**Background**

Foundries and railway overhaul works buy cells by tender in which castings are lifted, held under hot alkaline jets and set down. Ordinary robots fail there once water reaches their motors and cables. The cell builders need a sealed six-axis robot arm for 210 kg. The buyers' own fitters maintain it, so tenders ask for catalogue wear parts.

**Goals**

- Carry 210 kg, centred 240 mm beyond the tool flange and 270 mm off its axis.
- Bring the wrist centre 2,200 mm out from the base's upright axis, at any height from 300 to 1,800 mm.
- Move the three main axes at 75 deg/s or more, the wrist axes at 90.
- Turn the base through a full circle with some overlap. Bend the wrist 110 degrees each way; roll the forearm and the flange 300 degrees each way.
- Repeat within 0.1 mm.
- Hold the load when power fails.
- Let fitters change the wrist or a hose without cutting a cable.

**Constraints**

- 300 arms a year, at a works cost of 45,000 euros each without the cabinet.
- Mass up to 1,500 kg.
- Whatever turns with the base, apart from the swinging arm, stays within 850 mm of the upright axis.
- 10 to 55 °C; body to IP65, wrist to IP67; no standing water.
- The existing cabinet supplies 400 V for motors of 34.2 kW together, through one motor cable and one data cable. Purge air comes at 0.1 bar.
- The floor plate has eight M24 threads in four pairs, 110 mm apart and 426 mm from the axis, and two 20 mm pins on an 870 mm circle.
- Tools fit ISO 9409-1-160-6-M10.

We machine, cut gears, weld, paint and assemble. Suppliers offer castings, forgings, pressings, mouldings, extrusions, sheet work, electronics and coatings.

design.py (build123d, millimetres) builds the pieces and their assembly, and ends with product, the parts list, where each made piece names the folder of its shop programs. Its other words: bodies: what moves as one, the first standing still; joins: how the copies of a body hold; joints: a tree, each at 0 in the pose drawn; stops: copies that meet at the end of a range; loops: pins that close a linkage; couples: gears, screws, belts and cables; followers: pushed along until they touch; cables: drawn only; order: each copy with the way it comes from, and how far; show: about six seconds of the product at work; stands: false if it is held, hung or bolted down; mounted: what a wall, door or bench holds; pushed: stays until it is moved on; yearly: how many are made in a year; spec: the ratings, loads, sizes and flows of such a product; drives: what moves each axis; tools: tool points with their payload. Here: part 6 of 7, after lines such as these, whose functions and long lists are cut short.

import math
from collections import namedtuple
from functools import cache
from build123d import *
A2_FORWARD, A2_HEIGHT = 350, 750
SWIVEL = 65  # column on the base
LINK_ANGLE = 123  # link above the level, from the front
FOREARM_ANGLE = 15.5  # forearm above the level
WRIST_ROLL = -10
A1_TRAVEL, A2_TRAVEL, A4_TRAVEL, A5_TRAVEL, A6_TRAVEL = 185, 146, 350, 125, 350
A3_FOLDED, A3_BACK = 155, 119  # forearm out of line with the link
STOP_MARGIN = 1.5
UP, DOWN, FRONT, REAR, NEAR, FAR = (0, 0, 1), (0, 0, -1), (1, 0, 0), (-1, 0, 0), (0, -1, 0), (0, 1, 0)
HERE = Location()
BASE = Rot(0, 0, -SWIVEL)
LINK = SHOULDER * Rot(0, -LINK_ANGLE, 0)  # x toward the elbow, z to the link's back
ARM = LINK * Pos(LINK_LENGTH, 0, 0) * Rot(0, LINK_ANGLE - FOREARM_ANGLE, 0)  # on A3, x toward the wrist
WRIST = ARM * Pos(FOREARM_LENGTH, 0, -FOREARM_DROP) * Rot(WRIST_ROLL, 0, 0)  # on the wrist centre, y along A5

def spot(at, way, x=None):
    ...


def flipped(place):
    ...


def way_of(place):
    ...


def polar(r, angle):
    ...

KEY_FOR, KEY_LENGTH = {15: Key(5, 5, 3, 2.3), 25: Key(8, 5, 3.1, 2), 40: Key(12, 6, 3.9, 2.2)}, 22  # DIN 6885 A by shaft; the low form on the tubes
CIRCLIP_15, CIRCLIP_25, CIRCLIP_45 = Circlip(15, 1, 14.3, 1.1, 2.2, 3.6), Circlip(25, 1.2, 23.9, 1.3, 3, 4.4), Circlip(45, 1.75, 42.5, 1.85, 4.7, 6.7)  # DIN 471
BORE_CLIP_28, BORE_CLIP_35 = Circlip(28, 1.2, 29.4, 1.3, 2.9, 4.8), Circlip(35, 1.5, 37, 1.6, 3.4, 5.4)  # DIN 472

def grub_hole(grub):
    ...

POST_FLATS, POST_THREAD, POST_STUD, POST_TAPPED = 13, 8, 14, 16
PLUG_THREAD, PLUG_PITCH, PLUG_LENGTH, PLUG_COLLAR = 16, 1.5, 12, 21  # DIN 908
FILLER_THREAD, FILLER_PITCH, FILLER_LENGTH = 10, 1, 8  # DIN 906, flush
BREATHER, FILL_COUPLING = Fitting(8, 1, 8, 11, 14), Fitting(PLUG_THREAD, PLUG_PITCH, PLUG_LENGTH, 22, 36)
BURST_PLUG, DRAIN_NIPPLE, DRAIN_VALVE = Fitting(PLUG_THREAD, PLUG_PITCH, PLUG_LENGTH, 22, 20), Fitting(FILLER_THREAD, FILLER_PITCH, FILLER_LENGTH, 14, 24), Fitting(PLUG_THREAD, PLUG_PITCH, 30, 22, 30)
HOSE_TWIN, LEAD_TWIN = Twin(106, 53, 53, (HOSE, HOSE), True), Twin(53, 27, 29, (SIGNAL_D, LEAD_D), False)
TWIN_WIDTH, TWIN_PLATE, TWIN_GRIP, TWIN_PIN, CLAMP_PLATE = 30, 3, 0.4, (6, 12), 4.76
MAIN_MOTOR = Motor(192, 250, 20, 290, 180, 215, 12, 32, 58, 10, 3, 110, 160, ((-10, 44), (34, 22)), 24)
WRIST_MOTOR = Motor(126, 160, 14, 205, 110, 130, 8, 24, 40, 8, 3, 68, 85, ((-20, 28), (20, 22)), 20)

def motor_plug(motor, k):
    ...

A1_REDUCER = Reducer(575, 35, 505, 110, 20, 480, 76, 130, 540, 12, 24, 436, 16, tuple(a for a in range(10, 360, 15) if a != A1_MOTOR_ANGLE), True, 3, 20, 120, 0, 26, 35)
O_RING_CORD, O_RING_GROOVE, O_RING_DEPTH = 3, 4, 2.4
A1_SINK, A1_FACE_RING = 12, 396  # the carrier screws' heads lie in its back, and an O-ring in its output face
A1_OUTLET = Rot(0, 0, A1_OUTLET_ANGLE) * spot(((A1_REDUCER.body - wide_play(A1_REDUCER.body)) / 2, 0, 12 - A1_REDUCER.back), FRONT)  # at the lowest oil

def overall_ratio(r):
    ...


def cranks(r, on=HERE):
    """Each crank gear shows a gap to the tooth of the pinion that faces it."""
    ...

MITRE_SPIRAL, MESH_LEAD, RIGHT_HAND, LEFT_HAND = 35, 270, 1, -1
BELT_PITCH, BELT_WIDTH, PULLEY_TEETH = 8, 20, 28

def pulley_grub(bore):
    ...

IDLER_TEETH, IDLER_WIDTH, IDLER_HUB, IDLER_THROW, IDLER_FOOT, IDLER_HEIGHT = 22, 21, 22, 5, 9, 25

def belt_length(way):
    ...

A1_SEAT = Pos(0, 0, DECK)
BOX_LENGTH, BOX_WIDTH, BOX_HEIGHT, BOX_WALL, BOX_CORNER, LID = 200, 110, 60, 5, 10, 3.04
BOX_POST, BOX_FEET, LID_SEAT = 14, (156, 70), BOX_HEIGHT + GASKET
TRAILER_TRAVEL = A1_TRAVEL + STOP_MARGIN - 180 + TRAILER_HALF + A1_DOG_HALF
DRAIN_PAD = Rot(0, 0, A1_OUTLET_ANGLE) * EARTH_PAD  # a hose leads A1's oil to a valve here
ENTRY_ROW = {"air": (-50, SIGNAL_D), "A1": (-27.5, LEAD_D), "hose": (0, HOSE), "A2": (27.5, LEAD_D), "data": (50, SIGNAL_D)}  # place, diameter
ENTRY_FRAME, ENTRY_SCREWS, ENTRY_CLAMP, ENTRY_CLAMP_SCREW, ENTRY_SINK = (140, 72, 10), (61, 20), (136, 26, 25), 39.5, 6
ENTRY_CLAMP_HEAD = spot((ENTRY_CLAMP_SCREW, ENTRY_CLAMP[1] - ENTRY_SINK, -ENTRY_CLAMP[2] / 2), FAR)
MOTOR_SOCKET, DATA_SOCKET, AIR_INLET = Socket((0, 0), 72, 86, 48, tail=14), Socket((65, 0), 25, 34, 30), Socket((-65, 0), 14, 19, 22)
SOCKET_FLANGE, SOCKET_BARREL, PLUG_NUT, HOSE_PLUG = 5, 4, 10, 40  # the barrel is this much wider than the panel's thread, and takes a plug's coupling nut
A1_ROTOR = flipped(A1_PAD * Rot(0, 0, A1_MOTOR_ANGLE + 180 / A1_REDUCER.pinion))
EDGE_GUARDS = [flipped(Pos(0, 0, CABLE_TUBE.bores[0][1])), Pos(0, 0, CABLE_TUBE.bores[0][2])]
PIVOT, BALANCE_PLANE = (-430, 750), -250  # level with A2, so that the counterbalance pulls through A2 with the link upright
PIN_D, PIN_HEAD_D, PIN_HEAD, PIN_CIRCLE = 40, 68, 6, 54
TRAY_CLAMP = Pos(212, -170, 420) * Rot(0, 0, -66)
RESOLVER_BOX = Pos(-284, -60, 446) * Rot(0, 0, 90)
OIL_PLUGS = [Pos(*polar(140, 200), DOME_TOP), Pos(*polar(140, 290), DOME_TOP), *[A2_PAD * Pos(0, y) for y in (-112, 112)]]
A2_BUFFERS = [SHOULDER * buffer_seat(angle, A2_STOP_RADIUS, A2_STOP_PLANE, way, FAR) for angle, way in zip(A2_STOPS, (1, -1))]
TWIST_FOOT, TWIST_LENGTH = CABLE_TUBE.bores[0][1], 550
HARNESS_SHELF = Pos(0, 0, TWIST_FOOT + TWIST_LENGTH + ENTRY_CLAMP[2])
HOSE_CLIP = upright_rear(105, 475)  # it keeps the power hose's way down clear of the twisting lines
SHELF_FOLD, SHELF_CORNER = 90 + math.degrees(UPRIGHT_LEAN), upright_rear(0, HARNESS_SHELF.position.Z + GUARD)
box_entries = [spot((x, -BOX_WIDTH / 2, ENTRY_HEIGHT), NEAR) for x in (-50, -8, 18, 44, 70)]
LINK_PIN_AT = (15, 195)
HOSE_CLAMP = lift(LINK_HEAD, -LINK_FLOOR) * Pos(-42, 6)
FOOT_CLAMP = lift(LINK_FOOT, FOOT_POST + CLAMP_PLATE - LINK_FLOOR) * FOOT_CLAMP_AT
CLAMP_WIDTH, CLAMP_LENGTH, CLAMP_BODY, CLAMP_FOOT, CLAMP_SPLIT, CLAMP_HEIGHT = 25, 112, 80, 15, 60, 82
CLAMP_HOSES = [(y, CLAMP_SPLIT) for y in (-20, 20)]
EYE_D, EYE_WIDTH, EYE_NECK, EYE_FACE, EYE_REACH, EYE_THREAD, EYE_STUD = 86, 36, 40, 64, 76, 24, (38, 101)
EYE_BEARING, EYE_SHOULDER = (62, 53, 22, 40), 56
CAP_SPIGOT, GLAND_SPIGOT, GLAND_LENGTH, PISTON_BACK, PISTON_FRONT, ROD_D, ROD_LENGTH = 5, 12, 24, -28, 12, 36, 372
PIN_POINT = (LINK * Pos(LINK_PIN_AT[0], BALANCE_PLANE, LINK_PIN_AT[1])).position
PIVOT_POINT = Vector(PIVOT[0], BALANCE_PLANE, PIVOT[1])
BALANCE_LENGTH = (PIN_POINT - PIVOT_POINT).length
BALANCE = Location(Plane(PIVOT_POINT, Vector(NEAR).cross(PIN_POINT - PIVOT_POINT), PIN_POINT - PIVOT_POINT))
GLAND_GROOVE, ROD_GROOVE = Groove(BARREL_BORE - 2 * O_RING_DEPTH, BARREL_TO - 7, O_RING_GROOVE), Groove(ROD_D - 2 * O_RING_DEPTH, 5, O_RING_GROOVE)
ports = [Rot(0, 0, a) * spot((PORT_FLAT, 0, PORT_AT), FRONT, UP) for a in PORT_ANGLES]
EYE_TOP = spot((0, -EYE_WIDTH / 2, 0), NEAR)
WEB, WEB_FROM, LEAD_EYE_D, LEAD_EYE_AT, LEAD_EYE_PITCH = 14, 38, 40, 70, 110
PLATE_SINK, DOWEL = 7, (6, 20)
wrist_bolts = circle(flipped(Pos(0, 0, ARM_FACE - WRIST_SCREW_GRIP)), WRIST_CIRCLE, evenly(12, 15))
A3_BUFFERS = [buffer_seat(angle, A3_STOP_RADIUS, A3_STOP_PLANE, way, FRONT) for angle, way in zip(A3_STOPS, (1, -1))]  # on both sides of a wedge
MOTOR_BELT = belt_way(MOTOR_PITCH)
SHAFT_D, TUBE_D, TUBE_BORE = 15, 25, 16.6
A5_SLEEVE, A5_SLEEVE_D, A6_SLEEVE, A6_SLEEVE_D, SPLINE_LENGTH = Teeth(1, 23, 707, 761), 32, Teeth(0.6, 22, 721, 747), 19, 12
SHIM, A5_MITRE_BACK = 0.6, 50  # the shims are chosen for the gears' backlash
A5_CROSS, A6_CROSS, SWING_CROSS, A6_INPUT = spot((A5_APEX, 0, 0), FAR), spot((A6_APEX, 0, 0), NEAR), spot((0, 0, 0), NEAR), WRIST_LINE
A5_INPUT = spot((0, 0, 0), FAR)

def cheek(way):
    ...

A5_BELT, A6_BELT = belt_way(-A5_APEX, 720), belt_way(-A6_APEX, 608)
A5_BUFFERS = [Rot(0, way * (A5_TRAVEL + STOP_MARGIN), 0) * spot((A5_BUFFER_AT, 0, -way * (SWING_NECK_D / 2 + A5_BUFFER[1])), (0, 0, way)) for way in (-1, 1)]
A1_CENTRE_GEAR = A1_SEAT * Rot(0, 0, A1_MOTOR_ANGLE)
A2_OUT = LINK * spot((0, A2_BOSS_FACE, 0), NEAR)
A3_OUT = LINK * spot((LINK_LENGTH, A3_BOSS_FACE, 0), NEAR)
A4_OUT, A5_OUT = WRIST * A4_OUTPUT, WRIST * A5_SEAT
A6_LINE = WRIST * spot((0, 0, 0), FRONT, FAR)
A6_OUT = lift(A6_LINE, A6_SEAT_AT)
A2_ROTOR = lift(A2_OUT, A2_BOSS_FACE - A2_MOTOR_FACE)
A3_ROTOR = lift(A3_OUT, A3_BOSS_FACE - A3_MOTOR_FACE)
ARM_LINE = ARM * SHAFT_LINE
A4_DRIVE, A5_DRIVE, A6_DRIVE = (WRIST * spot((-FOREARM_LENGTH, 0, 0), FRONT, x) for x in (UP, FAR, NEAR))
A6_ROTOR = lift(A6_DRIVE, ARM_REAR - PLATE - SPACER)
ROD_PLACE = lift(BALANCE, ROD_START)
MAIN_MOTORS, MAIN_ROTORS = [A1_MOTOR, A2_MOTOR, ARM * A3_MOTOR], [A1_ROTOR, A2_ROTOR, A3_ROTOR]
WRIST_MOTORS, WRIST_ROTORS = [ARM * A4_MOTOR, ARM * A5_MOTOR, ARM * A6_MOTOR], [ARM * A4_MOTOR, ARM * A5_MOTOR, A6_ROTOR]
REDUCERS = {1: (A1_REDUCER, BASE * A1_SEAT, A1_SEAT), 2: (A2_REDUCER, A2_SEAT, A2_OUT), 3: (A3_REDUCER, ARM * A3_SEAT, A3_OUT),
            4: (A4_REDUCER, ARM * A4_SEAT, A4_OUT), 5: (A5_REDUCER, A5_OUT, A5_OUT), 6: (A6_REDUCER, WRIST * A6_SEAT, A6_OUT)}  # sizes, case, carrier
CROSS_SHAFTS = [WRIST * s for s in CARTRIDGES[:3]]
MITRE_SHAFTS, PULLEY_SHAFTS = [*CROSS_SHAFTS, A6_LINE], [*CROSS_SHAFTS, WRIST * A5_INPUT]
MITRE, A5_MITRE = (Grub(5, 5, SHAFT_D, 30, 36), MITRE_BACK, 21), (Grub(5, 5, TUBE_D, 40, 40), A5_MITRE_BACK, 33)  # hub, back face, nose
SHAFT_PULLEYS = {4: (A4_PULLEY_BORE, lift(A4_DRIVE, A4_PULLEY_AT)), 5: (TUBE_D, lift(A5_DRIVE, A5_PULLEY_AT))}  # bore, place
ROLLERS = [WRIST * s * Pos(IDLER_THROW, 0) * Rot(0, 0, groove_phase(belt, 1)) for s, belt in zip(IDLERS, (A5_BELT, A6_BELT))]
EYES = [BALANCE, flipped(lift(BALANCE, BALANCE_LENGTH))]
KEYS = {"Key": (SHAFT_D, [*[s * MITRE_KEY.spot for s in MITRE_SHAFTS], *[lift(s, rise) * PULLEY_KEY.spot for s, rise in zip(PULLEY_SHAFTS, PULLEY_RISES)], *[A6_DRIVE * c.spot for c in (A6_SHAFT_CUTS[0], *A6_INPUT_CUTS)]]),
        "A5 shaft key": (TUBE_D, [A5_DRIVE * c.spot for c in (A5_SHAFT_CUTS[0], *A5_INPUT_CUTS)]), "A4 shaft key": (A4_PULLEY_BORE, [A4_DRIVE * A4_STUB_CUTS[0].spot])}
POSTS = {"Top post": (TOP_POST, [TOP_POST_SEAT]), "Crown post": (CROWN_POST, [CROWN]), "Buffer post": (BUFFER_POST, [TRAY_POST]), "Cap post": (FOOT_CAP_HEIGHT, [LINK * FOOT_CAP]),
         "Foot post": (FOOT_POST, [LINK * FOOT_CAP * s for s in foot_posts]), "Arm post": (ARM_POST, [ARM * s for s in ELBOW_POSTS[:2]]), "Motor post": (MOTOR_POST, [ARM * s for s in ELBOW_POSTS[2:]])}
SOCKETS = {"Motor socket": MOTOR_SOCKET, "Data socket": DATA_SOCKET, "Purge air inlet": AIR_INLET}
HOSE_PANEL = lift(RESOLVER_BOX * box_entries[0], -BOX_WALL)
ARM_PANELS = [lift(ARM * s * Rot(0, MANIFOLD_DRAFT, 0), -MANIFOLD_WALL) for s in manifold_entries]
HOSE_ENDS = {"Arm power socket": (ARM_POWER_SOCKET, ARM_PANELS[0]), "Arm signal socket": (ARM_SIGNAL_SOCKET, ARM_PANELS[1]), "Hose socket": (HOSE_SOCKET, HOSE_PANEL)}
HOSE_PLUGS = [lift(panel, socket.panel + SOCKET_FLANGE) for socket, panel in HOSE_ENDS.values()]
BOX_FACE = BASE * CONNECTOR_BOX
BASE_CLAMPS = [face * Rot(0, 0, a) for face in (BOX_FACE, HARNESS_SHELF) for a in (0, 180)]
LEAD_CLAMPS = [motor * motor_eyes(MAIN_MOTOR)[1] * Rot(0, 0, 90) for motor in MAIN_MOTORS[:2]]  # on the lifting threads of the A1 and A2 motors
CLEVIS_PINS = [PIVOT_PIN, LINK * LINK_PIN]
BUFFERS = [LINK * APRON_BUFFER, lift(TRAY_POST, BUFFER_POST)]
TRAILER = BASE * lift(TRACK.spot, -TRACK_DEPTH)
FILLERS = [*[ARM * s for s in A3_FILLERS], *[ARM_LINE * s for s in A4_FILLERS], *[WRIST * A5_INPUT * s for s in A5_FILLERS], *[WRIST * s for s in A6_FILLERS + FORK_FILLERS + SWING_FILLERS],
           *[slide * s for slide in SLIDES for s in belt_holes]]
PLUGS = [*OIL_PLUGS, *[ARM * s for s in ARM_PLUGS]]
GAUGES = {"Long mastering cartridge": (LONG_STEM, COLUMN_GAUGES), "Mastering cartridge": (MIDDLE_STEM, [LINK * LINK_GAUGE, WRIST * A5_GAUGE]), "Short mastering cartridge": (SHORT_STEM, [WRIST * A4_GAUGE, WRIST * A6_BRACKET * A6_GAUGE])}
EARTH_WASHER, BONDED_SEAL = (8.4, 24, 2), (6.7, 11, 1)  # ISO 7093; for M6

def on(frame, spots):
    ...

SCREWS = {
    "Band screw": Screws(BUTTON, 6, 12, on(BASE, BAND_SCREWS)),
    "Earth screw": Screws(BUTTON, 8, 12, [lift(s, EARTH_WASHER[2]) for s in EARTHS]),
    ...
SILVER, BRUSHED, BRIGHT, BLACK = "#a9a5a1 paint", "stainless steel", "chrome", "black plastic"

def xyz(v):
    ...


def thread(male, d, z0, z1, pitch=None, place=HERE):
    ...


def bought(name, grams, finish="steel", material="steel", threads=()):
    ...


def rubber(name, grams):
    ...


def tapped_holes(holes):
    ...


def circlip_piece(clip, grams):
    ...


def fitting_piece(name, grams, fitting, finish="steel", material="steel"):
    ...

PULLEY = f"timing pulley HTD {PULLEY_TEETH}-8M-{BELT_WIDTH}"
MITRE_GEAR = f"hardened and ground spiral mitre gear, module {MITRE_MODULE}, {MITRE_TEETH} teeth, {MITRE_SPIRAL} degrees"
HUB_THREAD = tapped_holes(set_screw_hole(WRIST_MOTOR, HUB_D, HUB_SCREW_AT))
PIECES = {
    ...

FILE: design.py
    "Filler plug": bought("taper plug DIN 906 M10 x 1, stainless", 4, BRUSHED, "stainless steel", [thread(True, FILLER_THREAD, 0, -FILLER_LENGTH, FILLER_PITCH)]),
    "Bonded seal": bought("bonded seal M6, {} x {} x {}".format(*BONDED_SEAL), 0.4),
    "Keeper washer": bought("washer ISO 7093 M5", 1.4),
    "Slide washer": {"bought": "ISO7089 M8"},
    "Shelf washer": {"bought": "ISO7089 M5"},
    "Wrist washer": bought("hardened washer ISO 7089 M10, 300 HV", 3.6, "blackened steel"),
    "Plate dowel": {"bought": "ISO2338 {}x{}".format(*DOWEL)},
    **{f"Eye bearing {ring}": bought(f"spherical plain bearing GEG 40, {PIN_D} x {EYE_BEARING[0]} x {EYE_BEARING[3]}, PTFE fabric liner, sealed", 180) for ring in ("inner", "outer")},
    "Eye stud": bought(f"stud DIN 976 M24 x 2 x {EYE_STUD[1] - EYE_STUD[0]}, 10.9", 205, threads=[thread(True, EYE_THREAD, *EYE_STUD, 2)]),
    "Lock nut": {"bought": "ISO4035 M24x2"},
    "Fill coupling": fitting_piece("test coupling M16 x 1.5 with check valve and cap, 400 bar", 80, FILL_COUPLING),
    "Burst plug": fitting_piece("bursting disc plug M16 x 1.5, 230 bar", 55, BURST_PLUG),
    "Pressure gauge": bought("pressure gauge 50, 0 to 250 bar, glycerine filled, back stud M16 x 1.5", 150, BRUSHED, "stainless steel", [thread(True, PLUG_THREAD, 0, -PLUG_LENGTH, PLUG_PITCH)]),
    "Drain nipple": fitting_piece("hose nipple M10 x 1", 22, DRAIN_NIPPLE),
    "Drain valve": fitting_piece("oil drain valve M16 x 1.5 with hose tail and cap", 90, DRAIN_VALVE),
    "Breather": fitting_piece("sintered breather filter M8 x 1 with splash cap, 50 l/min at 0.1 bar", 9, BREATHER, BRUSHED, "stainless steel"),
    "Accumulator": bought("diaphragm accumulator 1.4 l, 250 bar, nitrogen 93 bar", 5400, "black paint", threads=[thread(True, PLUG_THREAD, 0, -PLUG_LENGTH, PLUG_PITCH)]),
    "Gland O-ring": rubber(f"O-ring FKM {GLAND_GROOVE.d:.0f} x {O_RING_CORD}, 90 Shore", 3),
    "A1 face O-ring": rubber(f"O-ring FKM {A1_FACE_RING - O_RING_CORD} x {O_RING_CORD}", 16),
    "Rod O-ring": rubber(f"O-ring FKM {ROD_D - 2 * O_RING_DEPTH:.0f} x {O_RING_CORD}", 2),
    **{f"Idler {part}": bought(f"eccentric toothed idler HTD {IDLER_TEETH}-8M-{BELT_WIDTH} with sealed bearing", grams) for part, grams in (("hub", 55), ("roller", 130))},
    **{name: bought(f"parallel key DIN 6885 A {KEY_FOR[d].width} x {KEY_FOR[d].height} x {KEY_LENGTH}", d // 4) for name, (d, _) in KEYS.items()},
    **{f"A{axis} spline sleeve": bought(f"hardened sleeve with involute spline, module {teeth.module}, {teeth.count} teeth, {d} x {teeth.z1 - teeth.z0}", grams) for axis, teeth, d, grams in ((5, A5_SLEEVE, A5_SLEEVE_D, 170), (6, A6_SLEEVE, A6_SLEEVE_D, 28))},
    **{f"A{axis} gear shim": bought(f"shim ring DIN 988 {size} x {SHIM}", grams) for axis, size, grams in ((5, "25 x 35", 2.2), (6, "15 x 21", 0.8))},
    **{name: circlip_piece(clip, grams) for name, clip, grams in (("A4 circlip", CIRCLIP_45, 7.5), ("A5 circlip", CIRCLIP_25, 1.9), ("A6 circlip", CIRCLIP_15, 0.7), ("A5 bearing circlip", BORE_CLIP_35, 3.5), ("A6 bearing circlip", BORE_CLIP_28, 1.8))},
    **{f"{hand.title()} mitre gear": bought(f"{MITRE_GEAR}, {hand} hand, bore {SHAFT_D}", 160, threads=tapped_holes(grub_hole(MITRE[0]))) for hand in ("right", "left")},
    "A5 shaft mitre gear": bought(f"{MITRE_GEAR}, left hand, bore {TUBE_D}", 250, threads=tapped_holes(grub_hole(A5_MITRE[0]))),
    "Wrist pulley": bought(f"{PULLEY}, bore {SHAFT_D}", 640),
    "Long wrist pulley": bought(f"{PULLEY}, long hub, bore {SHAFT_D}", 660),
    "Driven pulley": bought(f"{PULLEY}, one flange, bore {SHAFT_D}", 630),
    **{f"A{axis} shaft pulley": bought(f"{PULLEY}, bore {bore}", {4: 470, 5: 600}[axis], threads=tapped_holes(grub_hole(pulley_grub(bore)))) for axis, (bore, _) in SHAFT_PULLEYS.items()},
    "A4 motor pulley": bought(f"{PULLEY}, long hub, bore {WRIST_MOTOR.shaft}", 1010, threads=HUB_THREAD),
    "A5 motor pulley": bought(f"{PULLEY}, short hub, bore {WRIST_MOTOR.shaft}", 740, threads=HUB_THREAD),
    **{name: bought(f"timing belt HTD {belt_length(way):.0f}-8M-{BELT_WIDTH}", round(belt_length(way) / 9), "black rubber", "rubber CR") for name, way in (("Motor belt", MOTOR_BELT), ("A5 belt", A5_BELT), ("A6 belt", A6_BELT))},
}


def copies(*names):
    """Copies by name: a bare name is the first copy, or all of a set of screws; (name, numbers) gives those."""
    out = []
    for name in names:
        name, *numbers = (name,) if isinstance(name, str) else name
        out += [f"{name}-{k}" for k in numbers or range(1, len(SCREWS[name].spots) + 1 if name in SCREWS else 2)]
    return out


def batch(name, size, k):
    """The kth lot of size copies."""
    return (name, *range(size * (k - 1) + 1, size * k + 1))


def rotor(axis):
    if axis < 4:
        return copies(("Main motor shaft", axis), f"A{axis} pinion", ("Pinion set screw", axis))
    return copies(("Wrist motor shaft", axis - 3), f"A{axis} motor pulley" if axis < 6 else "Coupling", ("Hub set screw", axis - 3))


def shell(k):
    """A cartridge's housing and its screws."""
    return ("Trunnion", "Trunnion screw") if k == 3 else (("Cartridge", min(k, 3)), batch("Cartridge screw", 6, min(k, 3)))


def cartridge_parts(k):
    return copies(*shell(k), batch("Cartridge bearing outer", 2, k))


def mitre_shaft(k):
    return ["Long cross shaft", ("Cross shaft", 1), ("Cross shaft", 2), "A6 pinion"][k - 1]


def mitre_gear(k):
    return ("Right mitre gear", k) if k < 4 else ("Left mitre gear", k - 3)


def wrist_pulley(k):
    """The driven ones have no outer flange, so that their belts slide on."""
    return ["Long wrist pulley", "Wrist pulley", ("Driven pulley", 1), ("Driven pulley", 2)][k - 1]


def pulley_parts(k):
    return copies(wrist_pulley(k), ("Key", 4 + k), ("End washer", k), ("End screw", k))


def mitre_parts(k):
    return copies(mitre_gear(k), ("Key", k), ("Gear set screw", k), batch("Cartridge bearing inner", 2, k), ("Bearing spacer", k))


CRANKS = [(axis, k + 1, place) for axis, (r, _, out) in REDUCERS.items() for k, place in enumerate(cranks(r, out))]
CARRIED_BY = {1: "column", 2: "link", 3: "link", 4: "fork", 5: "swing", 6: "flange"}
BODIES = {
    "base": copies("Base"),
    "A1 stop": copies("Trailing stop"),
    "column": copies("Column", "Cable tube", "A1 reducer carrier", "A1 carrier screw", ("Main motor", 1, 2), batch("Main motor screw", 8, 1), "A2 reducer case", "A2 O-ring", "A2 case screw", "A2 shaft seal", batch("Screw plug", 4, 1), ("Long mastering cartridge", 1, 2), ("Buffer", 2), "Buffer post",
                     "A1 face O-ring", ("A2 buffer", 1, 2), batch("Buffer screw", 4, 1), ("Edge guard", 1, 2), "Twin clamp", ("Twin clamp screw", 1), ("Clamp dowel", 1, 2), ("Lead clamp", 1, 2), "Lead clamp screw", "Tray plug", ("Signal hose plug", 2), ("Earth washer", 4), ("Earth screw", 4), "Eye bearing inner",
                     "Harness bracket", "Harness bracket screw", ("Clamp dowel", 5, 6), ("Base clamp half", 3, 4), ("Base clamp screw", 3, 4), batch("Shelf washer", 4, 1), "Shelf screw", "Hose clip", "Hose clip screw",
                     "Stop guard", "Guard screw", "Resolver box", ("Box gasket", 2), "Hose socket", "Hose socket nut", "Resolver lid", "Resolver board", batch("Board post", 4, 1), batch("Cable gland", 4, 1), batch("Bonded seal", 4, 1), "Resolver box screw", "Resolver lid screw", "Board screw", "Clevis pin", batch("Pin screw", 3, 1),
                     "Hood bracket", "Hood bracket screw", "Top post", "Crown post", "Balance hood", "Balance hood end", "Balance hood screw", "Column hood", "Hood angle", "Hood angle screw", "Column hood screw"),
    "link": copies("Link", "A2 reducer carrier", "A2 carrier screw", "A3 reducer carrier", "A3 carrier screw", "Hose clamp", "Clamp screw", "Hose clamp cap", "Clamp cap screw", "Buffer", "Mastering cartridge", "Cap post", "Foot cap", "Foot cap screw",
                   ("Foot post", 1, 2), "Clamp plate", "Clamp plate screw", ("Clamp dowel", 3, 4), ("Twin clamp", 2), ("Twin clamp screw", 2), ("Earth washer", 5), ("Earth screw", 5), ("Eye bearing inner", 2), ("Clevis pin", 2), batch("Pin screw", 3, 2), "Shoulder cover", "Shoulder cover screw"),
    "forearm": copies("Forearm", "A3 reducer case", "A3 O-ring", "A3 case screw", "A3 shaft seal", ("Main motor", 3), batch("Main motor screw", 4, 3), "A3 motor cover", "Motor cover screw", ("A3 buffer", 1, 2), batch("Buffer screw", 4, 2), ("Screw plug", 5, 6), batch("Filler plug", 4, 1), batch("Filler plug", 4, 4), "Harness manifold", "Manifold gasket", "Manifold screw",
                      "Arm power socket", "Arm power socket nut", "Arm signal socket", "Arm signal socket nut", "Power hose plug", "Signal hose plug", "Guard tube", batch("Lead bush", 3, 1), "Seal carrier", "Carrier O-ring",
                      batch("Manifold sleeve", 4, 1), batch("Wrist lead grommet", 3, 1), "A3 lead grommet",
                      ("Plate dowel", 1, 2), ("Motor slide", 1, 2), batch("Slide washer", 8, 1), "Slide screw", batch("Keeper washer", 9, 1), batch("Keeper screw", 9, 1), batch("Wrist washer", 12, 1),
                      ("Sleeve half", 1, 2), "Sleeve screw", "Motor plate", "Motor plate screw", "Motor spacer", ("Wrist motor", 1, 2, 3), "Wrist motor screw", "A6 motor screw", ("Motor belt", 1, 2), "A4 rear bearing outer", "A4 front bearing outer",
                      "A5 rear bearing outer", "A4 shaft seal", "Collar", "Wrist screw", "A4 reducer case", "A4 O-ring", "A4 case screw", ("Arm post", 1, 2), ("Motor post", 1, 2), "Elbow hood", ("Elbow hood side", 1, 2), "Elbow hood screw"),
    "fork": copies("Wrist fork", "A4 reducer carrier", "A4 carrier screw", "A5 input bearing outer", "A6 nose bearing", "A5 bearing circlip", "A5 reducer case", "A5 O-ring", "A5 case screw", "A5 bearing cap", "A5 pinion bearing outer", "Trunnion bearing outer",
                   batch("Keeper washer", 3, 4), batch("Keeper screw", 3, 4), "Trunnion seal", ("A5 buffer", 1, 2), ("Mastering cartridge", 2), "Short mastering cartridge",
                   ("Filler plug", 5, 6, 9, 10), ("Idler hub", 1, 2), "Idler screw", "A5 belt", "A6 belt", "Near gasket", "Far gasket", "Near side cover", "Far side cover", "Near cover screw", "Far cover screw") + cartridge_parts(1) + cartridge_parts(2),
    "swing": copies("Swing housing", "A5 reducer carrier", "A5 carrier screw", "Trunnion bearing inner", "A6 reducer case", "A6 O-ring", "A6 case screw", ("Filler plug", 7, 8, 11, 12), "Gauge bracket", "Bracket screw", ("Short mastering cartridge", 2)) + cartridge_parts(3) + cartridge_parts(4),
    "flange": copies("Tool flange", "A6 reducer carrier", "Flange screw"),
    "barrel": copies("Barrel", "End cap", "Rod gland", "Rod eye", "Eye bearing outer", "Eye stud", "Lock nut", ("Accumulator", 1, 2), "Fill coupling", "Pressure gauge", "Burst plug", "Breather", "Gland O-ring", "Rod bush", "Rod seal", "Rod wiper", "End cap screw", "Gland screw"),
    "rod": copies("Piston rod", "Piston", "Piston screw", "Rod O-ring", "Piston seal", ("Guide band", 1, 2), ("Rod eye", 2), ("Eye bearing outer", 2), ("Eye stud", 2), ("Lock nut", 2)),
    "A1 centre gear": copies("A1 centre gear", "A1 tube seal"),
    **{f"A{axis} rotor": rotor(axis) for axis in range(1, 6)},
    "A6 rotor": rotor(6) + copies("A6 shaft", "A6 shaft tip", "A6 spline sleeve", "A6 input shaft", "A6 gear shim", mitre_gear(5), ("A6 circlip", 1, 2), ("Gear set screw", 5), ("Key", 9, 10), "A6 input bearing inner"),
    "A4 shaft": copies("A4 stub", "A4 tube", "A4 pinion", "A5 shaft seal", "A4 shaft pulley", ("Pulley set screw", 1), "A4 shaft key", ("A4 circlip", 1, 2), "A4 rear bearing inner", "A4 front bearing inner"),
    "A5 shaft": copies("A5 shaft", "A5 shaft tip", "A6 shaft bearing", "A5 shaft pulley", ("Pulley set screw", 2), "A5 spline sleeve", "A5 input shaft", "A5 gear shim", "A5 shaft mitre gear", ("A5 circlip", 1, 2, 3), ("Gear set screw", 6), ("A5 shaft key", 1, 2),
                       "A5 rear bearing inner", "A5 input bearing inner", "A6 input bearing outer", "A6 bearing circlip"),
    **{f"{name} cross shaft": copies(mitre_shaft(k)) + mitre_parts(k) + pulley_parts(k) for k, name in enumerate(("A5", "A6", "swing"), 1)},
    "A5 idler": copies("Idler roller"),
    "A6 idler": copies(("Idler roller", 2)),
    "A5 pinion": copies("A5 pinion", "A5 pinion bearing inner") + pulley_parts(4),
    "A6 pinion": copies("A6 pinion", ("End washer", 5), ("End screw", 5)) + mitre_parts(4),
    **{f"A{axis} crank {k}": copies((f"A{axis} crank gear", k)) for axis, k, _ in CRANKS},
}


def join(how, host, *parts):
    return [[part, *copies(host), how] for part in copies(*parts)]


# Seals, bushes and buffers are drawn at the size of their seats, without the oversize that they are sold with
# Keyed gears and pulleys are a light drive fit, and are held by their screws.
JOINS = [
    *join("press", "Base", ("A1 buffer", 1, 2)),
    *join("press", "Column", "Cable tube", "A2 shaft seal", ("Clamp dowel", 1, 2, 5, 6)),
    *join("press", "Clamp plate", ("Clamp dowel", 3, 4)),
    *join("press", "Cable tube", ("Edge guard", 1, 2)),
    *join("press", "A1 centre gear", "A1 tube seal"),
    *join("press", "Rod gland", "Rod bush", "Rod seal", "Rod wiper"),
    *[j for k in (1, 2) for j in join("press", ("Rod eye", k), ("Eye bearing outer", k))],
    *join("press", "Forearm", "A3 shaft seal", "A4 rear bearing outer", "A4 front bearing outer", batch("Wrist lead grommet", 3, 1), "A3 lead grommet", ("Plate dowel", 1, 2)),
    *join("glue", "Forearm", "Guard tube"),
    *join("snap", "Forearm", batch("Lead bush", 3, 1)),
    *join("press", "Seal carrier", "A4 shaft seal"),
    *join("press", "Motor plate", "A5 rear bearing outer"),
    *join("press", "A4 tube", "A4 stub", "A4 pinion", "A5 shaft seal"),
    *join("press", "A4 stub", "A4 rear bearing inner"),
    *join("snap", "A4 stub", "A4 circlip"),
    *join("press", "A4 pinion", "A4 front bearing inner"),
    *join("snap", "A4 pinion", ("A4 circlip", 2)),
    *join("press", "A5 shaft", "A5 shaft tip", "A6 shaft bearing", "A5 rear bearing inner"),
    *join("snap", "A5 shaft", ("A5 circlip", 2, 3)),
    *join("press", "A6 shaft", "A6 shaft tip", "Coupling"),
    *join("press", "A5 input shaft", "A5 input bearing inner", "A6 input bearing outer"),
    *join("press", "A6 input shaft", "A6 input bearing inner"),
    *join("snap", "A6 input shaft", ("A6 circlip", 2)),
    *join("snap", "A5 input shaft", "A6 bearing circlip"),
    *[j for axis in (5, 6) for how, part in (("glue", "spline sleeve"), ("snap", "circlip")) for j in join(how, f"A{axis} input shaft", f"A{axis} {part}")],
    *join("press", "Wrist fork", "A5 input bearing outer", "A6 nose bearing", "Trunnion bearing outer", "Trunnion seal"),
    *join("press", "Trunnion", "Trunnion bearing inner"),
    *join("press", "A5 bearing cap", "A5 pinion bearing outer"),
    *join("snap", "A5 bearing cap", "A5 bearing circlip"),
    *join("press", "A5 pinion", "A5 pinion bearing inner"),
    *[j for k in range(1, 5) for j in join("press", shell(k)[0], batch("Cartridge bearing outer", 2, k)) + join("press", mitre_shaft(k), batch("Cartridge bearing inner", 2, k))],
    *join("weld", "Balance hood", "Balance hood end"),
    *join("weld", "Elbow hood", ("Elbow hood side", 1, 2)),
]


def hinge(name, parent, place, moves=None, travel=None):
    return {"name": name, "type": "hinge", "on": parent, "moves": moves or name, "at": xyz(place.position), "axis": xyz(way_of(place)), **({"range": list(travel)} if travel else {})}


ELBOW_FOLD = LINK_ANGLE - FOREARM_ANGLE
PIN_RADIUS, PIVOT_RADIUS = math.hypot(*LINK_PIN_AT), math.dist(PIVOT, (A2_FORWARD, A2_HEIGHT))
BALANCE_STROKE = (PIVOT_RADIUS - PIN_RADIUS - BALANCE_LENGTH, math.dist(PIVOT, (A2_FORWARD + LINK_PIN_AT[0], A2_HEIGHT + LINK_PIN_AT[1])) - BALANCE_LENGTH)

JOINTS = [
    hinge("A1", "base", A1_SEAT, "column", (-A1_TRAVEL - SWIVEL, A1_TRAVEL - SWIVEL)),
    hinge("A2", "column", A2_OUT, "link", (-LINK_ANGLE, A2_TRAVEL - LINK_ANGLE)),
    hinge("A3", "link", A3_OUT, "forearm", (ELBOW_FOLD - A3_FOLDED, ELBOW_FOLD + A3_BACK)),
    hinge("A4", "forearm", A4_OUT, "fork", (-A4_TRAVEL - WRIST_ROLL, A4_TRAVEL - WRIST_ROLL)),
    hinge("A5", "fork", WRIST * SWING_CROSS, "swing", (-A5_TRAVEL, A5_TRAVEL)),
    hinge("A6", "swing", A6_OUT, "flange", (-A6_TRAVEL, A6_TRAVEL)),
    hinge("A1 stop", "base", TRAILER, travel=(-TRAILER_TRAVEL, TRAILER_TRAVEL)),
    hinge("balance swing", "column", spot(PIVOT_POINT, NEAR), "barrel"),
    {"name": "balance stroke", "type": "slide", "on": "barrel", "moves": "rod", "at": xyz(ROD_PLACE.position), "axis": xyz(way_of(BALANCE)), "range": [math.floor(BALANCE_STROKE[0]), math.ceil(BALANCE_STROKE[1])]},
    hinge("A1 centre gear", "column", A1_CENTRE_GEAR),
    hinge("A1 rotor", "column", A1_ROTOR),
    hinge("A2 rotor", "column", A2_ROTOR),
    hinge("A3 rotor", "forearm", A3_ROTOR),
    hinge("A4 rotor", "forearm", WRIST_ROTORS[0]),
    hinge("A5 rotor", "forearm", WRIST_ROTORS[1]),
    hinge("A6 rotor", "fork", A6_ROTOR),  # its motor stands on the forearm, on the line of A4; its turns are counted from the fork
    hinge("A4 shaft", "forearm", A4_DRIVE),
    hinge("A5 shaft", "fork", A5_DRIVE),  # it runs in both the fork and the motor plate
    hinge("A5 cross shaft", "fork", CROSS_SHAFTS[0]),
    hinge("A6 cross shaft", "fork", CROSS_SHAFTS[1]),
    hinge("swing cross shaft", "swing", CROSS_SHAFTS[2]),
    hinge("A5 pinion", "fork", WRIST * A5_INPUT),
    hinge("A6 pinion", "swing", A6_LINE),
    *[hinge(f"A{axis} idler", "fork", place) for axis, place in zip((5, 6), ROLLERS)],
    *[hinge(f"A{axis} crank {k}", CARRIED_BY[axis], place) for axis, k, place in CRANKS],
]


def couple(follows, drive, ratio, *between, **kind):
    return {"follows": follows, "drive": drive, **({"ratio": round(ratio, 4)} if ratio else {}), "between": copies(*between), **kind}


def sense(axis):
    """The carrier of A3 stands with the link, and its case turns."""
    return -1 if axis == 3 else 1


COUPLES = [
    couple("A1 centre gear", "A1", A1_REDUCER.pins, "A1 centre gear", "A1 reducer carrier", unit=True),
    couple("A1 rotor", "A1 centre gear", A1_REDUCER.gear / A1_REDUCER.pinion, "A1 pinion", "A1 centre gear"),
    *[couple(f"A{axis} crank {k}", f"A{axis}", -sense(axis) * REDUCERS[axis][0].pins, (f"A{axis} crank gear", k), f"A{axis} reducer {'carrier' if sense(axis) > 0 else 'case'}", unit=True) for axis, k, _ in CRANKS],
    *[couple(follows, f"A{axis}", way * overall_ratio(REDUCERS[axis][0]), f"A{axis} pinion", f"A{axis} crank gear", planet=True)
      for axis, follows, way in ((2, "A2 rotor", 1), (3, "A3 rotor", -1), (4, "A4 shaft", 1), (5, "A5 pinion", -1), (6, "A6 pinion", 1))],
    couple("A4 rotor", "A4 shaft", None, "A4 motor pulley", "A4 shaft pulley", belt="Motor belt-1"),
    couple("A5 cross shaft", "A5 pinion", None, wrist_pulley(1), wrist_pulley(4), belt="A5 belt-1"),
    couple("A5 shaft", "A5 cross shaft", 1, "A5 shaft mitre gear", mitre_gear(1)),
    couple("A5 rotor", "A5 shaft", None, "A5 motor pulley", "A5 shaft pulley", belt="Motor belt-2"),
    couple("swing cross shaft", "A6 pinion", -1, mitre_gear(3), mitre_gear(4)),
    couple("A6 cross shaft", "swing cross shaft", None, wrist_pulley(2), wrist_pulley(3), belt="A6 belt-1"),
    couple("A6 rotor", "A6 cross shaft", 1, mitre_gear(5), mitre_gear(2)),
    *[couple(f"A{axis} idler", f"A{axis} cross shaft", None, ("Idler roller", axis - 4), wrist_pulley(axis - 4), belt=f"A{axis} belt-1") for axis in (5, 6)],
]
STOPS = [
    *[{"joint": "A1 stop", "at": s * TRAILER_TRAVEL, "between": copies("Trailing stop", ("A1 buffer", k))} for k, s in ((1, -1), (2, 1))],
    *[{"joint": j["name"], "at": end + s * STOP_MARGIN, "between": copies(dog, (f"{j['name']} buffer", k))}
      for j, dog, numbers in ((JOINTS[1], "Link", (2, 1)), (JOINTS[2], "Link", (1, 2)), (JOINTS[4], "Swing housing", (2, 1))) for end, s, k in zip(j["range"], (-1, 1), numbers)],
]


def put(*names, way=None, travel=60):
    """One step; way is the place out of whose z, or the direction from which, the pieces come."""
    parts = [c for name in names for c in ([name] if str(name).startswith("@") else copies(name))]
    return {"put": parts, **({"from": xyz(way_of(way) if isinstance(way, Location) else way), "travel": travel} if way else {})}


def screw_in(name, size=None, k=1):
    s = SCREWS[name]
    return put(batch(name, size, k) if size else name, way=s.spots[(size or 0) * (k - 1)], travel=s.length + 2)


def each_screw(name):
    return [screw_in(name, 1, k + 1) for k in range(len(SCREWS[name].spots))]


def each(name, places, travel, first=1):
    return [put((name, first + k), way=place, travel=travel) for k, place in enumerate(places)]


def group(name, *steps):
    return {"group": name, "steps": list(steps)}


def bearing(name, way, travel=40, k=1):
    return put((f"{name} inner", k), (f"{name} outer", k), way=way, travel=travel)


def key(k, name="Key"):
    return put((name, k), way=KEYS[name][1][k - 1], travel=6)


def laid(name):
    return {"put": copies(name), "in_place": "wound"}


def reducer(axis):
    r = REDUCERS[axis][0]
    return group(f"A{axis} reducer", put(f"A{axis} reducer case", f"A{axis} reducer carrier", batch(f"A{axis} crank gear", r.gears, 1) if r.gears else "A1 centre gear"), laid(f"A{axis} O-ring"))


def motor(axis):
    title, k, place = ("Main motor", axis, MAIN_ROTORS[axis - 1]) if axis < 4 else ("Wrist motor", axis - 3, WRIST_ROTORS[axis - 4])
    hub = rotor(axis)[1].rpartition("-")[0]
    slide = [put(("Motor slide", k), way=place, travel=45), screw_in("Wrist motor screw", 4, k)] if axis in (4, 5) else []
    return group(f"A{axis} motor", put((title, k), (f"{title} shaft", k)), put("@A6 shaft" if axis == 6 else hub, way=place), screw_in("Pinion set screw" if axis < 4 else "Hub set screw", 1, k), *slide)


def cartridge(k):
    place = MITRE_SHAFTS[k - 1]
    housing = [put(shell(k)[0]), bearing("Cartridge bearing", flipped(place), k=2 * k - 1), put(("Bearing spacer", k), way=place, travel=70), bearing("Cartridge bearing", place, k=2 * k)]
    if k < 4:
        return [group(f"cross shaft {k}", put(mitre_shaft(k)), key(k), put(mitre_gear(k), way=place, travel=145), screw_in("Gear set screw", 1, k)), group(f"cartridge {k}", *housing, put(f"@cross shaft {k}", way=flipped(place), travel=125))]
    return [group("cartridge 4", *housing, put("A6 pinion", way=place, travel=110), key(4), put(mitre_gear(4), way=flipped(place), travel=30), put(("End washer", 5), way=flipped(place), travel=5), screw_in("End screw", 1, 5), screw_in("Gear set screw", 1, 4))]


def with_washers(washer, screw, first, last):
    places = SCREWS[screw].spots
    return [step for k in range(first, last + 1) for step in (put((washer, k), way=places[k - 1], travel=10), screw_in(screw, 1, k))]


def gauge(name, k):
    return put((name, k), way=GAUGES[name][1][k - 1], travel=GAUGES[name][0] + 2)


def block_buffers(axis, places):
    return [step for k, place in enumerate(places, 1) for step in (put((f"A{axis} buffer", k), way=place, travel=10), screw_in("Buffer screw", 2, k + 2 * (axis - 2)))]


def split_clamp(name, k):
    """The kth pair of halves, closed round the five lines."""
    halves = (2 * k - 1, 2 * k)
    return group(name, put(("Base clamp half", halves[0])), put(("Base clamp half", halves[1]), way=BASE_CLAMPS[2 * k - 1] * ENTRY_CLAMP_HEAD, travel=20), *[screw_in("Base clamp screw", 1, n) for n in halves])


def hose_end(name, opening):
    """Its nut comes in through the open side of the box or manifold."""
    socket, place = HOSE_ENDS[name]
    return [put(name, way=place, travel=20), {"put": copies(f"{name} nut"), "path": [xyz(-way_of(place) * (socket.tail + 0.5)), xyz(way_of(opening) * 70)]}]


def lead_bush(k):
    """It comes in through the belt window."""
    return {"put": copies(("Lead bush", k)), "path": [xyz(way_of(BACKWARD) * 32), [0, -LEAD_EYE_AT, 0], xyz(way_of(BACKWARD) * 110)]}


def fit_cartridge(k):
    """Its gear turns as it slides into mesh; the trunnion's has no mate yet."""
    place = MITRE_SHAFTS[k - 1]
    turning = {} if k == 3 else {"lead": MESH_LEAD * (RIGHT_HAND if k < 4 else LEFT_HAND), "at": xyz(place.position)}
    return [{**put(f"@cartridge {k}", way=place, travel=150), **turning}, put(shell(k)[1], way=place, travel=32)]


def fit_pulley(k):
    place = PULLEY_SHAFTS[k - 1]
    return [put(wrist_pulley(k), way=place, travel=40), put(("End washer", k), way=place, travel=10), screw_in("End screw", 1, k)]


def pulley_screw(k):
    return put(("Pulley set screw", k), way=SCREWS["Pulley set screw"].spots[k - 1], travel=24)


def fit_idler(k):
    return [put(("Idler hub", k), ("Idler roller", k), way=ROLLERS[k - 1], travel=35), screw_in("Idler screw", 1, k)]


def fit_eye(k):
    way = flipped(EYES[k - 1])
    return [group(f"eye {k}", put(("Rod eye", k)), put(("Eye bearing inner", k), ("Eye bearing outer", k), way=EYES[k - 1] * EYE_TOP, travel=45), put(("Eye stud", k), way=EYES[k - 1], travel=30), put(("Lock nut", k), way=EYES[k - 1], travel=42)), put(f"@eye {k}", way=way, travel=30)]


def fit_posts(*names):
    return [step for name in names for step in each(name, POSTS[name][1], POST_STUD + 2)]


def fillers(pair):
    """Two plugs: of the reducers A3 to A6, of the fork and the swing housing, and of each motor slide."""
    return each("Filler plug", FILLERS[2 * pair - 2:2 * pair], FILLER_LENGTH + 2, 2 * pair - 1)


FORWARD, BACKWARD = ARM_LINE, flipped(ARM_LINE)
NEAR_CHEEK, FAR_CHEEK = WRIST * cheek(-1), WRIST * cheek(1)
# The harness is drawn in from the base, plugs first, before the connector box, the clamps and the hoods are closed; the forearm has its own leads from the bench.
# Oil, grease and nitrogen go in before the plugs. The steps leave these out
ORDER = [
    put("Base"),
    put("Base band", way=UP, travel=150), screw_in("Band screw"), *with_washers("Earth washer", "Earth screw", 1, 3),
    split_clamp("base clamp", 1),
    group("connector box", put("Connector box"), put("@base clamp", way=flipped(BOX_FACE), travel=10), put("Cable entry frame", way=BOX_FACE), screw_in("Entry frame screw")),
    put("@connector box", way=BOX_FACE), put(batch("Bonded seal", 4, 2), way=BOX_FACE, travel=10), screw_in("Connector box screw"),
    group("connector lid", put("Connector lid"), put(*SOCKETS, way=BOX_FACE, travel=20), put(*[f"{name} nut" for name in SOCKETS], way=flipped(BOX_FACE), travel=20)),
    put("Box gasket", way=BOX_FACE, travel=10), put("@connector lid", way=BOX_FACE, travel=30), screw_in("Connector lid screw"),
    reducer(1), put("@A1 reducer", way=UP, travel=130), screw_in("A1 case screw"), put("A1 tube seal", way=UP, travel=20), laid("A1 face O-ring"),
    put(("A1 buffer", 1, 2), way=UP, travel=40), put("Trailing stop", way=UP, travel=40),
    put("Column", way=UP, travel=150), screw_in("A1 carrier screw"),  # from below, with the base on trestles
    screw_in("Tray plug"),
    put("Drain nipple", way=BASE * A1_SEAT * A1_OUTLET, travel=10), put("Drain valve", way=BASE * DRAIN_PAD, travel=32),
    group("cable tube", put("Cable tube"), *each("Edge guard", EDGE_GUARDS, 22)), put("@cable tube", way=UP, travel=290),
    put(("Clamp dowel", 5, 6), way=SHELF_CORNER, travel=10), put("Harness bracket", way=SHELF_CORNER, travel=20), screw_in("Harness bracket screw"), put("Hose clip", way=HOSE_CLIP, travel=20), screw_in("Hose clip screw"),
    split_clamp("upper clamp", 2), put("@upper clamp", way=DOWN, travel=10), put(batch("Shelf washer", 4, 1), way=UP, travel=10), screw_in("Shelf screw"),
    motor(1), put("@A1 motor", way=UP, travel=90), screw_in("Main motor screw", 4, 1),
    *each("Screw plug", OIL_PLUGS, 14), *block_buffers(2, A2_BUFFERS), gauge("Long mastering cartridge", 1), gauge("Long mastering cartridge", 2),
    *[put(part, way=UP, travel=80) for part in (("Earth washer", 4), ("Earth screw", 4), ("Clamp dowel", 1, 2), "Twin clamp")], screw_in("Twin clamp screw", 1, 1),
    reducer(2), put("@A2 reducer", way=NEAR, travel=140), screw_in("A2 case screw"),
    put("A2 shaft seal", way=FAR, travel=80), motor(2), put("@A2 motor", way=FAR, travel=120), screw_in("Main motor screw", 4, 2),
    *each("Lead clamp", LEAD_CLAMPS, 20), *each_screw("Lead clamp screw"),
    put("Link", way=NEAR, travel=120), screw_in("A2 carrier screw"), *with_washers("Earth washer", "Earth screw", 5, 5),
    put("Resolver box", way=UP), put(batch("Bonded seal", 4, 1), way=UP, travel=10), screw_in("Resolver box screw"), put(batch("Board post", 4, 1), way=UP, travel=8), put(batch("Cable gland", 4, 1), way=RESOLVER_BOX * box_entries[1], travel=8),
    put("Resolver board", way=UP), screw_in("Board screw"), *hose_end("Hose socket", RESOLVER_BOX), put(("Signal hose plug", 2), way=HOSE_PANEL, travel=14), put(("Box gasket", 2), way=UP, travel=10), put("Resolver lid", way=UP, travel=20), screw_in("Resolver lid screw"),

    # The piston goes in from the cap's end, so that its seal passes no port.
    group("piston", put("Piston rod"), laid("Rod O-ring"), put("Piston", way=flipped(BALANCE), travel=20), screw_in("Piston screw"), laid("Piston seal"), laid(("Guide band", 1, 2))),
    group("gland", put("Rod gland"), put("Rod seal", way=flipped(BALANCE), travel=35), put("Rod bush", way=flipped(BALANCE), travel=25), put("Rod wiper", way=BALANCE, travel=10), laid("Gland O-ring")),
    group("counterbalance", put("Barrel"), put("@gland", way=BALANCE, travel=40), screw_in("Gland screw"), put("@piston", way=flipped(BALANCE), travel=440), put("End cap", way=flipped(BALANCE), travel=20), screw_in("End cap screw"),
          put("Breather", way=flipped(BALANCE), travel=10), *fit_eye(1), *fit_eye(2), *each("Accumulator", on(BALANCE, ports[:2]), 14),
          *[put(name, way=BALANCE * port, travel=14) for name, port in zip(("Fill coupling", "Pressure gauge", "Burst plug"), ports[2:])]),
    {"put": ["@counterbalance"], "turn": {"at": xyz(PIN_POINT), "axis": list(FAR), "angle": 30}, "path": [[-120, 0, 40], [0, -500, 0]]},
    *each("Clevis pin", CLEVIS_PINS, 110), screw_in("Pin screw"),

    reducer(3), motor(3),
    group("A4 tube", put("A4 tube"), put("A5 shaft seal", way=FORWARD, travel=40), put("A4 stub", way=BACKWARD), put("A4 pinion", way=FORWARD, travel=35),
          put("A4 rear bearing inner", way=BACKWARD, travel=110), put("A4 circlip", way=BACKWARD, travel=80), key(1, "A4 shaft key"), put("A4 shaft pulley", way=BACKWARD, travel=30), pulley_screw(1)),
    group("seal carrier", put("Seal carrier"), put("A4 shaft seal", way=FORWARD, travel=20), laid("Carrier O-ring")),
    group("motor plate", put("Motor plate"), bearing("A5 rear bearing", BACKWARD), *with_washers("Keeper washer", "Keeper screw", 4, 6)),
    # A thin sleeve covers the A5 shaft's spline while it passes its seal, and is drawn off at the front.
    group("A5 shaft", put("A5 shaft"), put("A6 shaft bearing", way=FORWARD, travel=50), put("A5 shaft tip", way=FORWARD, travel=35), key(1, "A5 shaft key"), put("A5 shaft pulley", way=BACKWARD, travel=45), pulley_screw(2), laid(("Motor belt", 2)),
          put(("A5 circlip", 2), way=BACKWARD, travel=25), put("@motor plate", way=BACKWARD, travel=25), put(("A5 circlip", 3), way=BACKWARD, travel=10)),
    group("A6 shaft", put("A6 shaft"), put("A6 shaft tip", way=FORWARD, travel=35), key(9), put("Coupling", way=BACKWARD, travel=40)),
    group("manifold", put("Harness manifold"), *hose_end("Arm power socket", flipped(ARM)), *hose_end("Arm signal socket", flipped(ARM))),
    group("elbow hood", put("Elbow hood"), put("Elbow hood side", way=NEAR, travel=10), put(("Elbow hood side", 2), way=FAR, travel=10)), motor(4), motor(5), motor(6),
    # The forearm is finished on the bench. The A4 shaft is backed at its pulley while one flat sleeve presses both rings of its front bearing home.
    group("forearm", put("Forearm"), put("A3 shaft seal", way=NEAR, travel=90), put("@A3 reducer", way=NEAR, travel=100), screw_in("A3 case screw"), put("@A3 motor", way=FAR, travel=250), screw_in("Main motor screw", 4, 3),
          *block_buffers(3, on(ARM, A3_BUFFERS)), *each("Screw plug", PLUGS[4:], 14, 5), *fillers(1), *[lead_bush(k) for k in (1, 2, 3)], put("Guard tube", way=BACKWARD, travel=750), put("A4 rear bearing outer", way=BACKWARD, travel=140), *with_washers("Keeper washer", "Keeper screw", 7, 9),
          put("@A4 tube", way=BACKWARD, travel=800), bearing("A4 front bearing", FORWARD, 60), put(("A4 circlip", 2), way=FORWARD, travel=45), put("@seal carrier", way=FORWARD, travel=45), *with_washers("Keeper washer", "Keeper screw", 1, 3),
          laid("Motor belt"), put(("Plate dowel", 1, 2), way=BACKWARD, travel=12), put("@A5 shaft", way=BACKWARD, travel=820), screw_in("Motor plate screw"),
          # Two hooks hold each belt open while its motor goes on; the slide is then drawn out, and the belt gauged through the hooks' holes.
          *[step for k in (1, 2) for step in (put(f"@A{k + 3} motor", way=BACKWARD, travel=90), *with_washers("Slide washer", "Slide screw", 4 * k - 3, 4 * k), *fillers(k + 6))],
          put("Motor spacer", way=BACKWARD), put("@A6 motor", way=BACKWARD, travel=930), screw_in("A6 motor screw"),
          put(batch("Wrist lead grommet", 3, 1), way=BACKWARD, travel=16), put("A3 lead grommet", way=FAR, travel=16),
          put("Manifold gasket", way=ARM), put("@manifold", way=ARM), put(batch("Manifold sleeve", 4, 1), way=ARM, travel=8), screw_in("Manifold screw"),
          put("A3 motor cover", way=FAR, travel=310), screw_in("Motor cover screw"), *fit_posts("Arm post", "Motor post"), put("@elbow hood", way=BACKWARD, travel=400), *each_screw("Elbow hood screw")),
    put("@forearm", way=FAR, travel=120), screw_in("A3 carrier screw"),
    gauge("Mastering cartridge", 1), put("Hose clamp", way=NEAR, travel=140), screw_in("Clamp screw"), put("Hose clamp cap", way=NEAR, travel=80), screw_in("Clamp cap screw"),
    put("Power hose plug", way=ARM_PANELS[0], travel=14), put("Signal hose plug", way=ARM_PANELS[1], travel=14),

    *[step for k in range(1, 5) for step in cartridge(k)], reducer(4), reducer(5), reducer(6),
    # Each ring of the wrist's input shafts is pressed by a sleeve that bears on that ring.
    group("A6 input", put("A6 input shaft"), bearing("A6 input bearing", BACKWARD, 115), put(("A6 circlip", 2), way=BACKWARD, travel=110)),
    group("wrist inputs", put("A5 input shaft"), key(2, "A5 shaft key"), put("A5 shaft mitre gear", way=BACKWARD, travel=90), screw_in("Gear set screw", 1, 6),
          put("A5 gear shim", way=BACKWARD), bearing("A5 input bearing", BACKWARD, 60), put("A5 circlip", way=BACKWARD, travel=30), put("@A6 input", way=FORWARD, travel=120), put("A6 bearing circlip", way=FORWARD, travel=115),
          put("A6 gear shim", way=FORWARD, travel=100), key(10), put(mitre_gear(5), way=FORWARD, travel=100), screw_in("Gear set screw", 1, 5), put("A6 circlip", way=FORWARD, travel=70)),
    group("A5 pinion", put("A5 pinion"), bearing("A5 pinion bearing", FAR_CHEEK, 45), key(8)),
    group("A5 cap", put("A5 bearing cap"), put("@A5 pinion", way=NEAR_CHEEK, travel=70), put("A5 bearing circlip", way=NEAR_CHEEK, travel=20), *fillers(3)),
    group("collar", put("Collar"), put("@A4 reducer", way=FORWARD, travel=80), screw_in("A4 case screw"), *fillers(2)),
    group("swing housing", put("Swing housing"), *fillers(6)),
    group("wrist", put("Wrist fork"), *each("A5 buffer", on(WRIST, A5_BUFFERS), 12), *fillers(5), put("A6 nose bearing", way=BACKWARD, travel=185), put("@wrist inputs", way=BACKWARD, travel=185),
          put("A6 spline sleeve", way=BACKWARD, travel=20), put("A5 spline sleeve", way=BACKWARD, travel=50), *fit_cartridge(1), *fit_cartridge(2), put("Trunnion seal", way=NEAR_CHEEK, travel=30),
          put("@swing housing", way=FORWARD, travel=250), put("@A5 reducer", way=FAR_CHEEK, travel=110), *fit_cartridge(3), bearing("Trunnion bearing", NEAR_CHEEK), *with_washers("Keeper washer", "Keeper screw", 10, 12),
          screw_in("A5 carrier screw"), put("@A5 cap", way=FAR_CHEEK), screw_in("A5 case screw"),  # tightened last, so that the trunnion's bearing finds its line
          *fit_cartridge(4), put("@A6 reducer", way=FORWARD), screw_in("A6 case screw"), put("Gauge bracket", way=FORWARD, travel=20), screw_in("Bracket screw"), put("Tool flange", way=FORWARD, travel=30), screw_in("Flange screw"), *fillers(4),
          key(5), key(6), key(7), *[step for k in range(1, 5) for step in fit_pulley(k)], laid("A5 belt"), laid("A6 belt"), *fit_idler(1), *fit_idler(2),
          put("Near gasket", way=NEAR_CHEEK, travel=30), put("Near side cover", way=NEAR_CHEEK, travel=30), screw_in("Near cover screw"),
          put("Far gasket", way=FAR_CHEEK, travel=40), put("Far side cover", way=FAR_CHEEK, travel=40), screw_in("Far cover screw"),
          put("@collar", way=BACKWARD, travel=120), screw_in("A4 carrier screw"), gauge("Mastering cartridge", 2), gauge("Short mastering cartridge", 1), gauge("Short mastering cartridge", 2)),
    put("@wrist", way=FORWARD, travel=80), *with_washers("Wrist washer", "Wrist screw", 1, len(wrist_bolts)),
    put("Sleeve half", way=ARM, travel=130), put(("Sleeve half", 2), way=flipped(ARM), travel=130), screw_in("Sleeve screw", 2, 1), screw_in("Sleeve screw", 2, 2),

    put("Hood bracket", way=NEAR, travel=30), screw_in("Hood bracket screw"), *fit_posts("Top post", "Crown post", "Buffer post", "Cap post", "Foot post"), *each("Buffer", BUFFERS, 16),
    put("Stop guard", way=NEAR, travel=30), screw_in("Guard screw"),
    put("Hood angle", way=UP, travel=30), screw_in("Hood angle screw"), put("Column hood", way=FAR, travel=480), *each_screw("Column hood screw"),
    group("balance hood", put("Balance hood"), put("Balance hood end", way=REAR, travel=10)), {"put": ["@balance hood"], "path": [[0, 0, 70], [-40, 0, 0], [0, -440, 0]]}, *each_screw("Balance hood screw"),
    put("Foot cap", way=NEAR, travel=130), screw_in("Foot cap screw"), put("Clamp plate", way=NEAR, travel=110), put(("Clamp dowel", 3, 4), way=NEAR, travel=10), screw_in("Clamp plate screw"), put(("Twin clamp", 2), way=NEAR, travel=110), screw_in("Twin clamp screw", 1, 2),
    put("Shoulder cover", way=NEAR, travel=340), screw_in("Shoulder cover screw"),
]


def via(body, frame, *stations):
    """Points of a cable with its heading there, given in a frame on that body."""
    return [[body, xyz((frame * Pos(point)).position), xyz(((frame * Pos(way)).position - frame.position).normalized())] for point, way in stations]


def cable(d, *runs, finish="black rubber"):
    return {"d": d, "finish": finish, "through": [station for run in runs for station in run]}


def plug(body, motor, place, k):
    return via(body, place, (motor_plug(motor, k), DOWN))


def arch(start, toward, radius, sweep):
    """Stations round a bend that rises from start and leans over toward an angle in plan; with a negative sweep, one that comes from there and rises into start."""
    angles = sorted(math.copysign(a, sweep) for a in range(0, abs(sweep) + 1, 30))
    return [(Vector(start) + Vector(*polar(radius * (1 - c), toward), radius * s), (*polar(s, toward), c)) for c, s in (polar(1, a) for a in angles)]


def weave(end, radius, *turns):
    """Stations along level bends, each to the left or the right, that arrive at the place end along its x axis."""
    places = [end]
    for angle in reversed(turns):
        steps, centre = math.ceil(abs(angle) / 20), Pos(0, math.copysign(radius, angle))
        places = [places[0] * centre * Rot(0, 0, -angle * k / steps) * centre.inverse() for k in range(steps, 0, -1)] + places
    return [(place.position, Plane(place).x_dir) for place in places[:-1]]


# The five lines through A1 are robot grade, sheathed in PUR and rated for a torsion of 360 degrees a metre each way. They hang greased and untied, the hose on the axis and the leads round it.
# Both clamps are closed with A1 in the middle of its travel and the lines untwisted. The leads draw on their bows under the deck as they wind round the hose
# By line: its socket, its place in the tube's lower mouth, the side from which and the radius on which it rises into that, and its bow
BASE_WAYS = {
    "hose": (MOTOR_SOCKET, (0, 0), (180, 110), []),
    "A1": (MOTOR_SOCKET, (-28, 0), (230, 70), [((-240, -130, 66), FRONT)]),
    "A2": (MOTOR_SOCKET, (28, 0), (90, 70), [((-270, 90, 60), (1, 0.6, 0)), ((-60, 150, 64), FRONT)]),
    "data": (DATA_SOCKET, (19, 12), (135, 45), [((-230, 160, 92), FRONT)]),
    "air": (AIR_INLET, (-19, -12), (250, 45), [((-200, -180, 92), FRONT)]),
}


def up_the_tube(name):
    """From a socket through the entry frame and the base's clamp, under the deck, up A1 through the upper clamp, and over on to the column."""
    socket, lane, bend, slack = BASE_WAYS[name]
    over, *onward = COLUMN_WAYS[name]
    entry, back, frame = ENTRY_ROW[name][0], LID_SEAT - socket.tail, BOX_WALL + ENTRY_FRAME[2]
    start = entry if socket == MOTOR_SOCKET else socket.at[0]
    inside = [((start, 0, back), DOWN), (((start + entry) / 2, 0, (back + frame) / 2), (2.2 * (entry - start), 0, frame - back)), ((entry, 0, frame), DOWN), ((entry, 0, -ENTRY_CLAMP[2]), DOWN)]
    return (via("base", BOX_FACE, *inside) + via("base", BASE, *slack, *arch((*lane, TWIST_FOOT), *bend, -90))
            + via("column", HARNESS_SHELF, ((entry, 0, -ENTRY_CLAMP[2]), UP), *arch((entry, 0, 0), *over)) + via("column", HERE, *onward))


def column_lead(axis, k):
    """Through the clamp on the A1 or A2 motor to its plug for power (0) or resolver (1)."""
    return clamped("column", LEAD_CLAMPS[axis - 1], TWIN_WIDTH, (1 - 2 * k) * LEAD_TWIN.centres / 2, LEAD_TWIN.height / 2) + plug("column", MAIN_MOTOR, MAIN_MOTORS[axis - 1], k)


# Each hose hangs in a free loop between two clamps: 580 long round A2, and 660 and 720 over A3. Through the whole travels they bend on no less than three diameters, and pass outside the link.
FOOT_LOOPS = [[((252, -288, 464), (-0.08, -1, 0.15)), ((276, -385, 519), (0.6, -0.73, 1)), ((336, -394, 623), (0.48, 0.46, 1)), ((352, -327, 705), (-0.14, 0.94, 1))],
              [((202, -313, 461), (-0.05, -1, 0.19)), ((229, -404, 515), (0.67, -0.72, 1)), ((282, -416, 595), (0.68, 0.36, 1)), ((312, -336, 684), (-0.22, 1, 0.72))]]
ELBOW_LOOPS = [[((18, -325, 76), (0.32, -0.94, 1)), ((99, -416, 124), (1, -0.58, -0.06)), ((241, -413, 94), (1, 0.68, -0.26)), ((306, -285, 103), (-0.06, 1, 0.3))],
               [((0, -306, 105), (0.68, -0.48, 1)), ((114, -388, 155), (1, -0.62, -0.1)), ((260, -409, 125), (1, 0.42, -0.2)), ((344, -289, 112), (0.06, 1, 0.02))]]


def clamped(body, place, width, y, z):
    return via(body, place, ((-width / 2, y, z), FRONT), ((width / 2, y, z), FRONT))

def up_the_link(k):
    """From the clamp in the tray round the foot, through the link, and over the elbow to its plug on the manifold."""
    s = 2 * k - 1
    return (clamped("column", TRAY_CLAMP, TWIN_WIDTH, -s * HOSE_TWIN.centres / 2, HOSE_TWIN.height / 2) + via("column", HERE, *FOOT_LOOPS[k][:2]) + via("link", HERE, *FOOT_LOOPS[k][2:])
            + clamped("link", LINK * FOOT_CLAMP, TWIN_WIDTH, s * HOSE_TWIN.centres / 2, HOSE_TWIN.height / 2) + via("link", LINK, ((215, -264, 20 * s), (1, 0.1, -0.1)), ((1020, -280, 20 * s), FRONT))
            + clamped("link", LINK * HOSE_CLAMP, CLAMP_WIDTH, *CLAMP_HOSES[k]) + via("forearm", ARM, *ELBOW_LOOPS[k])
            + via("forearm", HOSE_PLUGS[k], ((0, 0, HOSE_PLUG), DOWN), ((0, 0, 24), DOWN)))


# By axis and lead, for power (0) or resolver (1): its place on the socket's back, then its way down into the forearm and past the guard tube
LEAD_WAYS = {
    (3, 0): [(0, 9), ((286, -70, 86), (-0.2, 0.4, -1)), ((275, -55, 40), (-0.4, 0.4, -1)), ((183, 1, -2), (-1, 0.7, 0.1))],
    (3, 1): [(0, 7), ((334, -67, 84), (-0.3, 0.7, -1)), ((299, -35, 25), (-1, 0.6, -0.9)), ((198, 14, -7), (-1, 0.5, -0.1))],
    (4, 0): [(-11, -2), ((279, -87, 96), (0.1, 0.7, -1)), ((260, -68, -29), (-0.3, 0.9, -1)), ((201, -18, -116), (-1, 0.7, -0.9))],
    (4, 1): [(-7, 0), ((330, -77, 84), (-0.1, 0.8, -1)), ((308, -64, -20), (-0.3, -0.1, -1)), ((215, -13, -140), (-1, 0.8, -0.5))],
    (5, 0): [(11, -2), ((300, -74, 86), (-0.1, 0.8, -1)), ((277, -37, 39), (-1, 1, -0.9)), ((169, 32, 44), (-1, 0.5, 0.3))],
    (5, 1): [(7, 0), ((347, -74, 84), (-0.2, 0.9, -1)), ((317, -34, 33), (-1, 1, -0.9)), ((170, 45, 36), (-1, 0.3, 0.2))],
    (6, 0): [(0, -11), ((291, -87, 91), (0.2, 0.9, -1)), ((273, -53, -3), (-0.8, 1, -0.8)), ((169, 55, -22), (-1, 0.4, -0.4))],
    (6, 1): [(0, -7), ((339, -79, 83), (-0.1, 0.6, -1)), ((317, -34, 8), (-0.7, 1, -0.9)), ((190, 61, -39), (-1, 0.3, -0.3))],
}
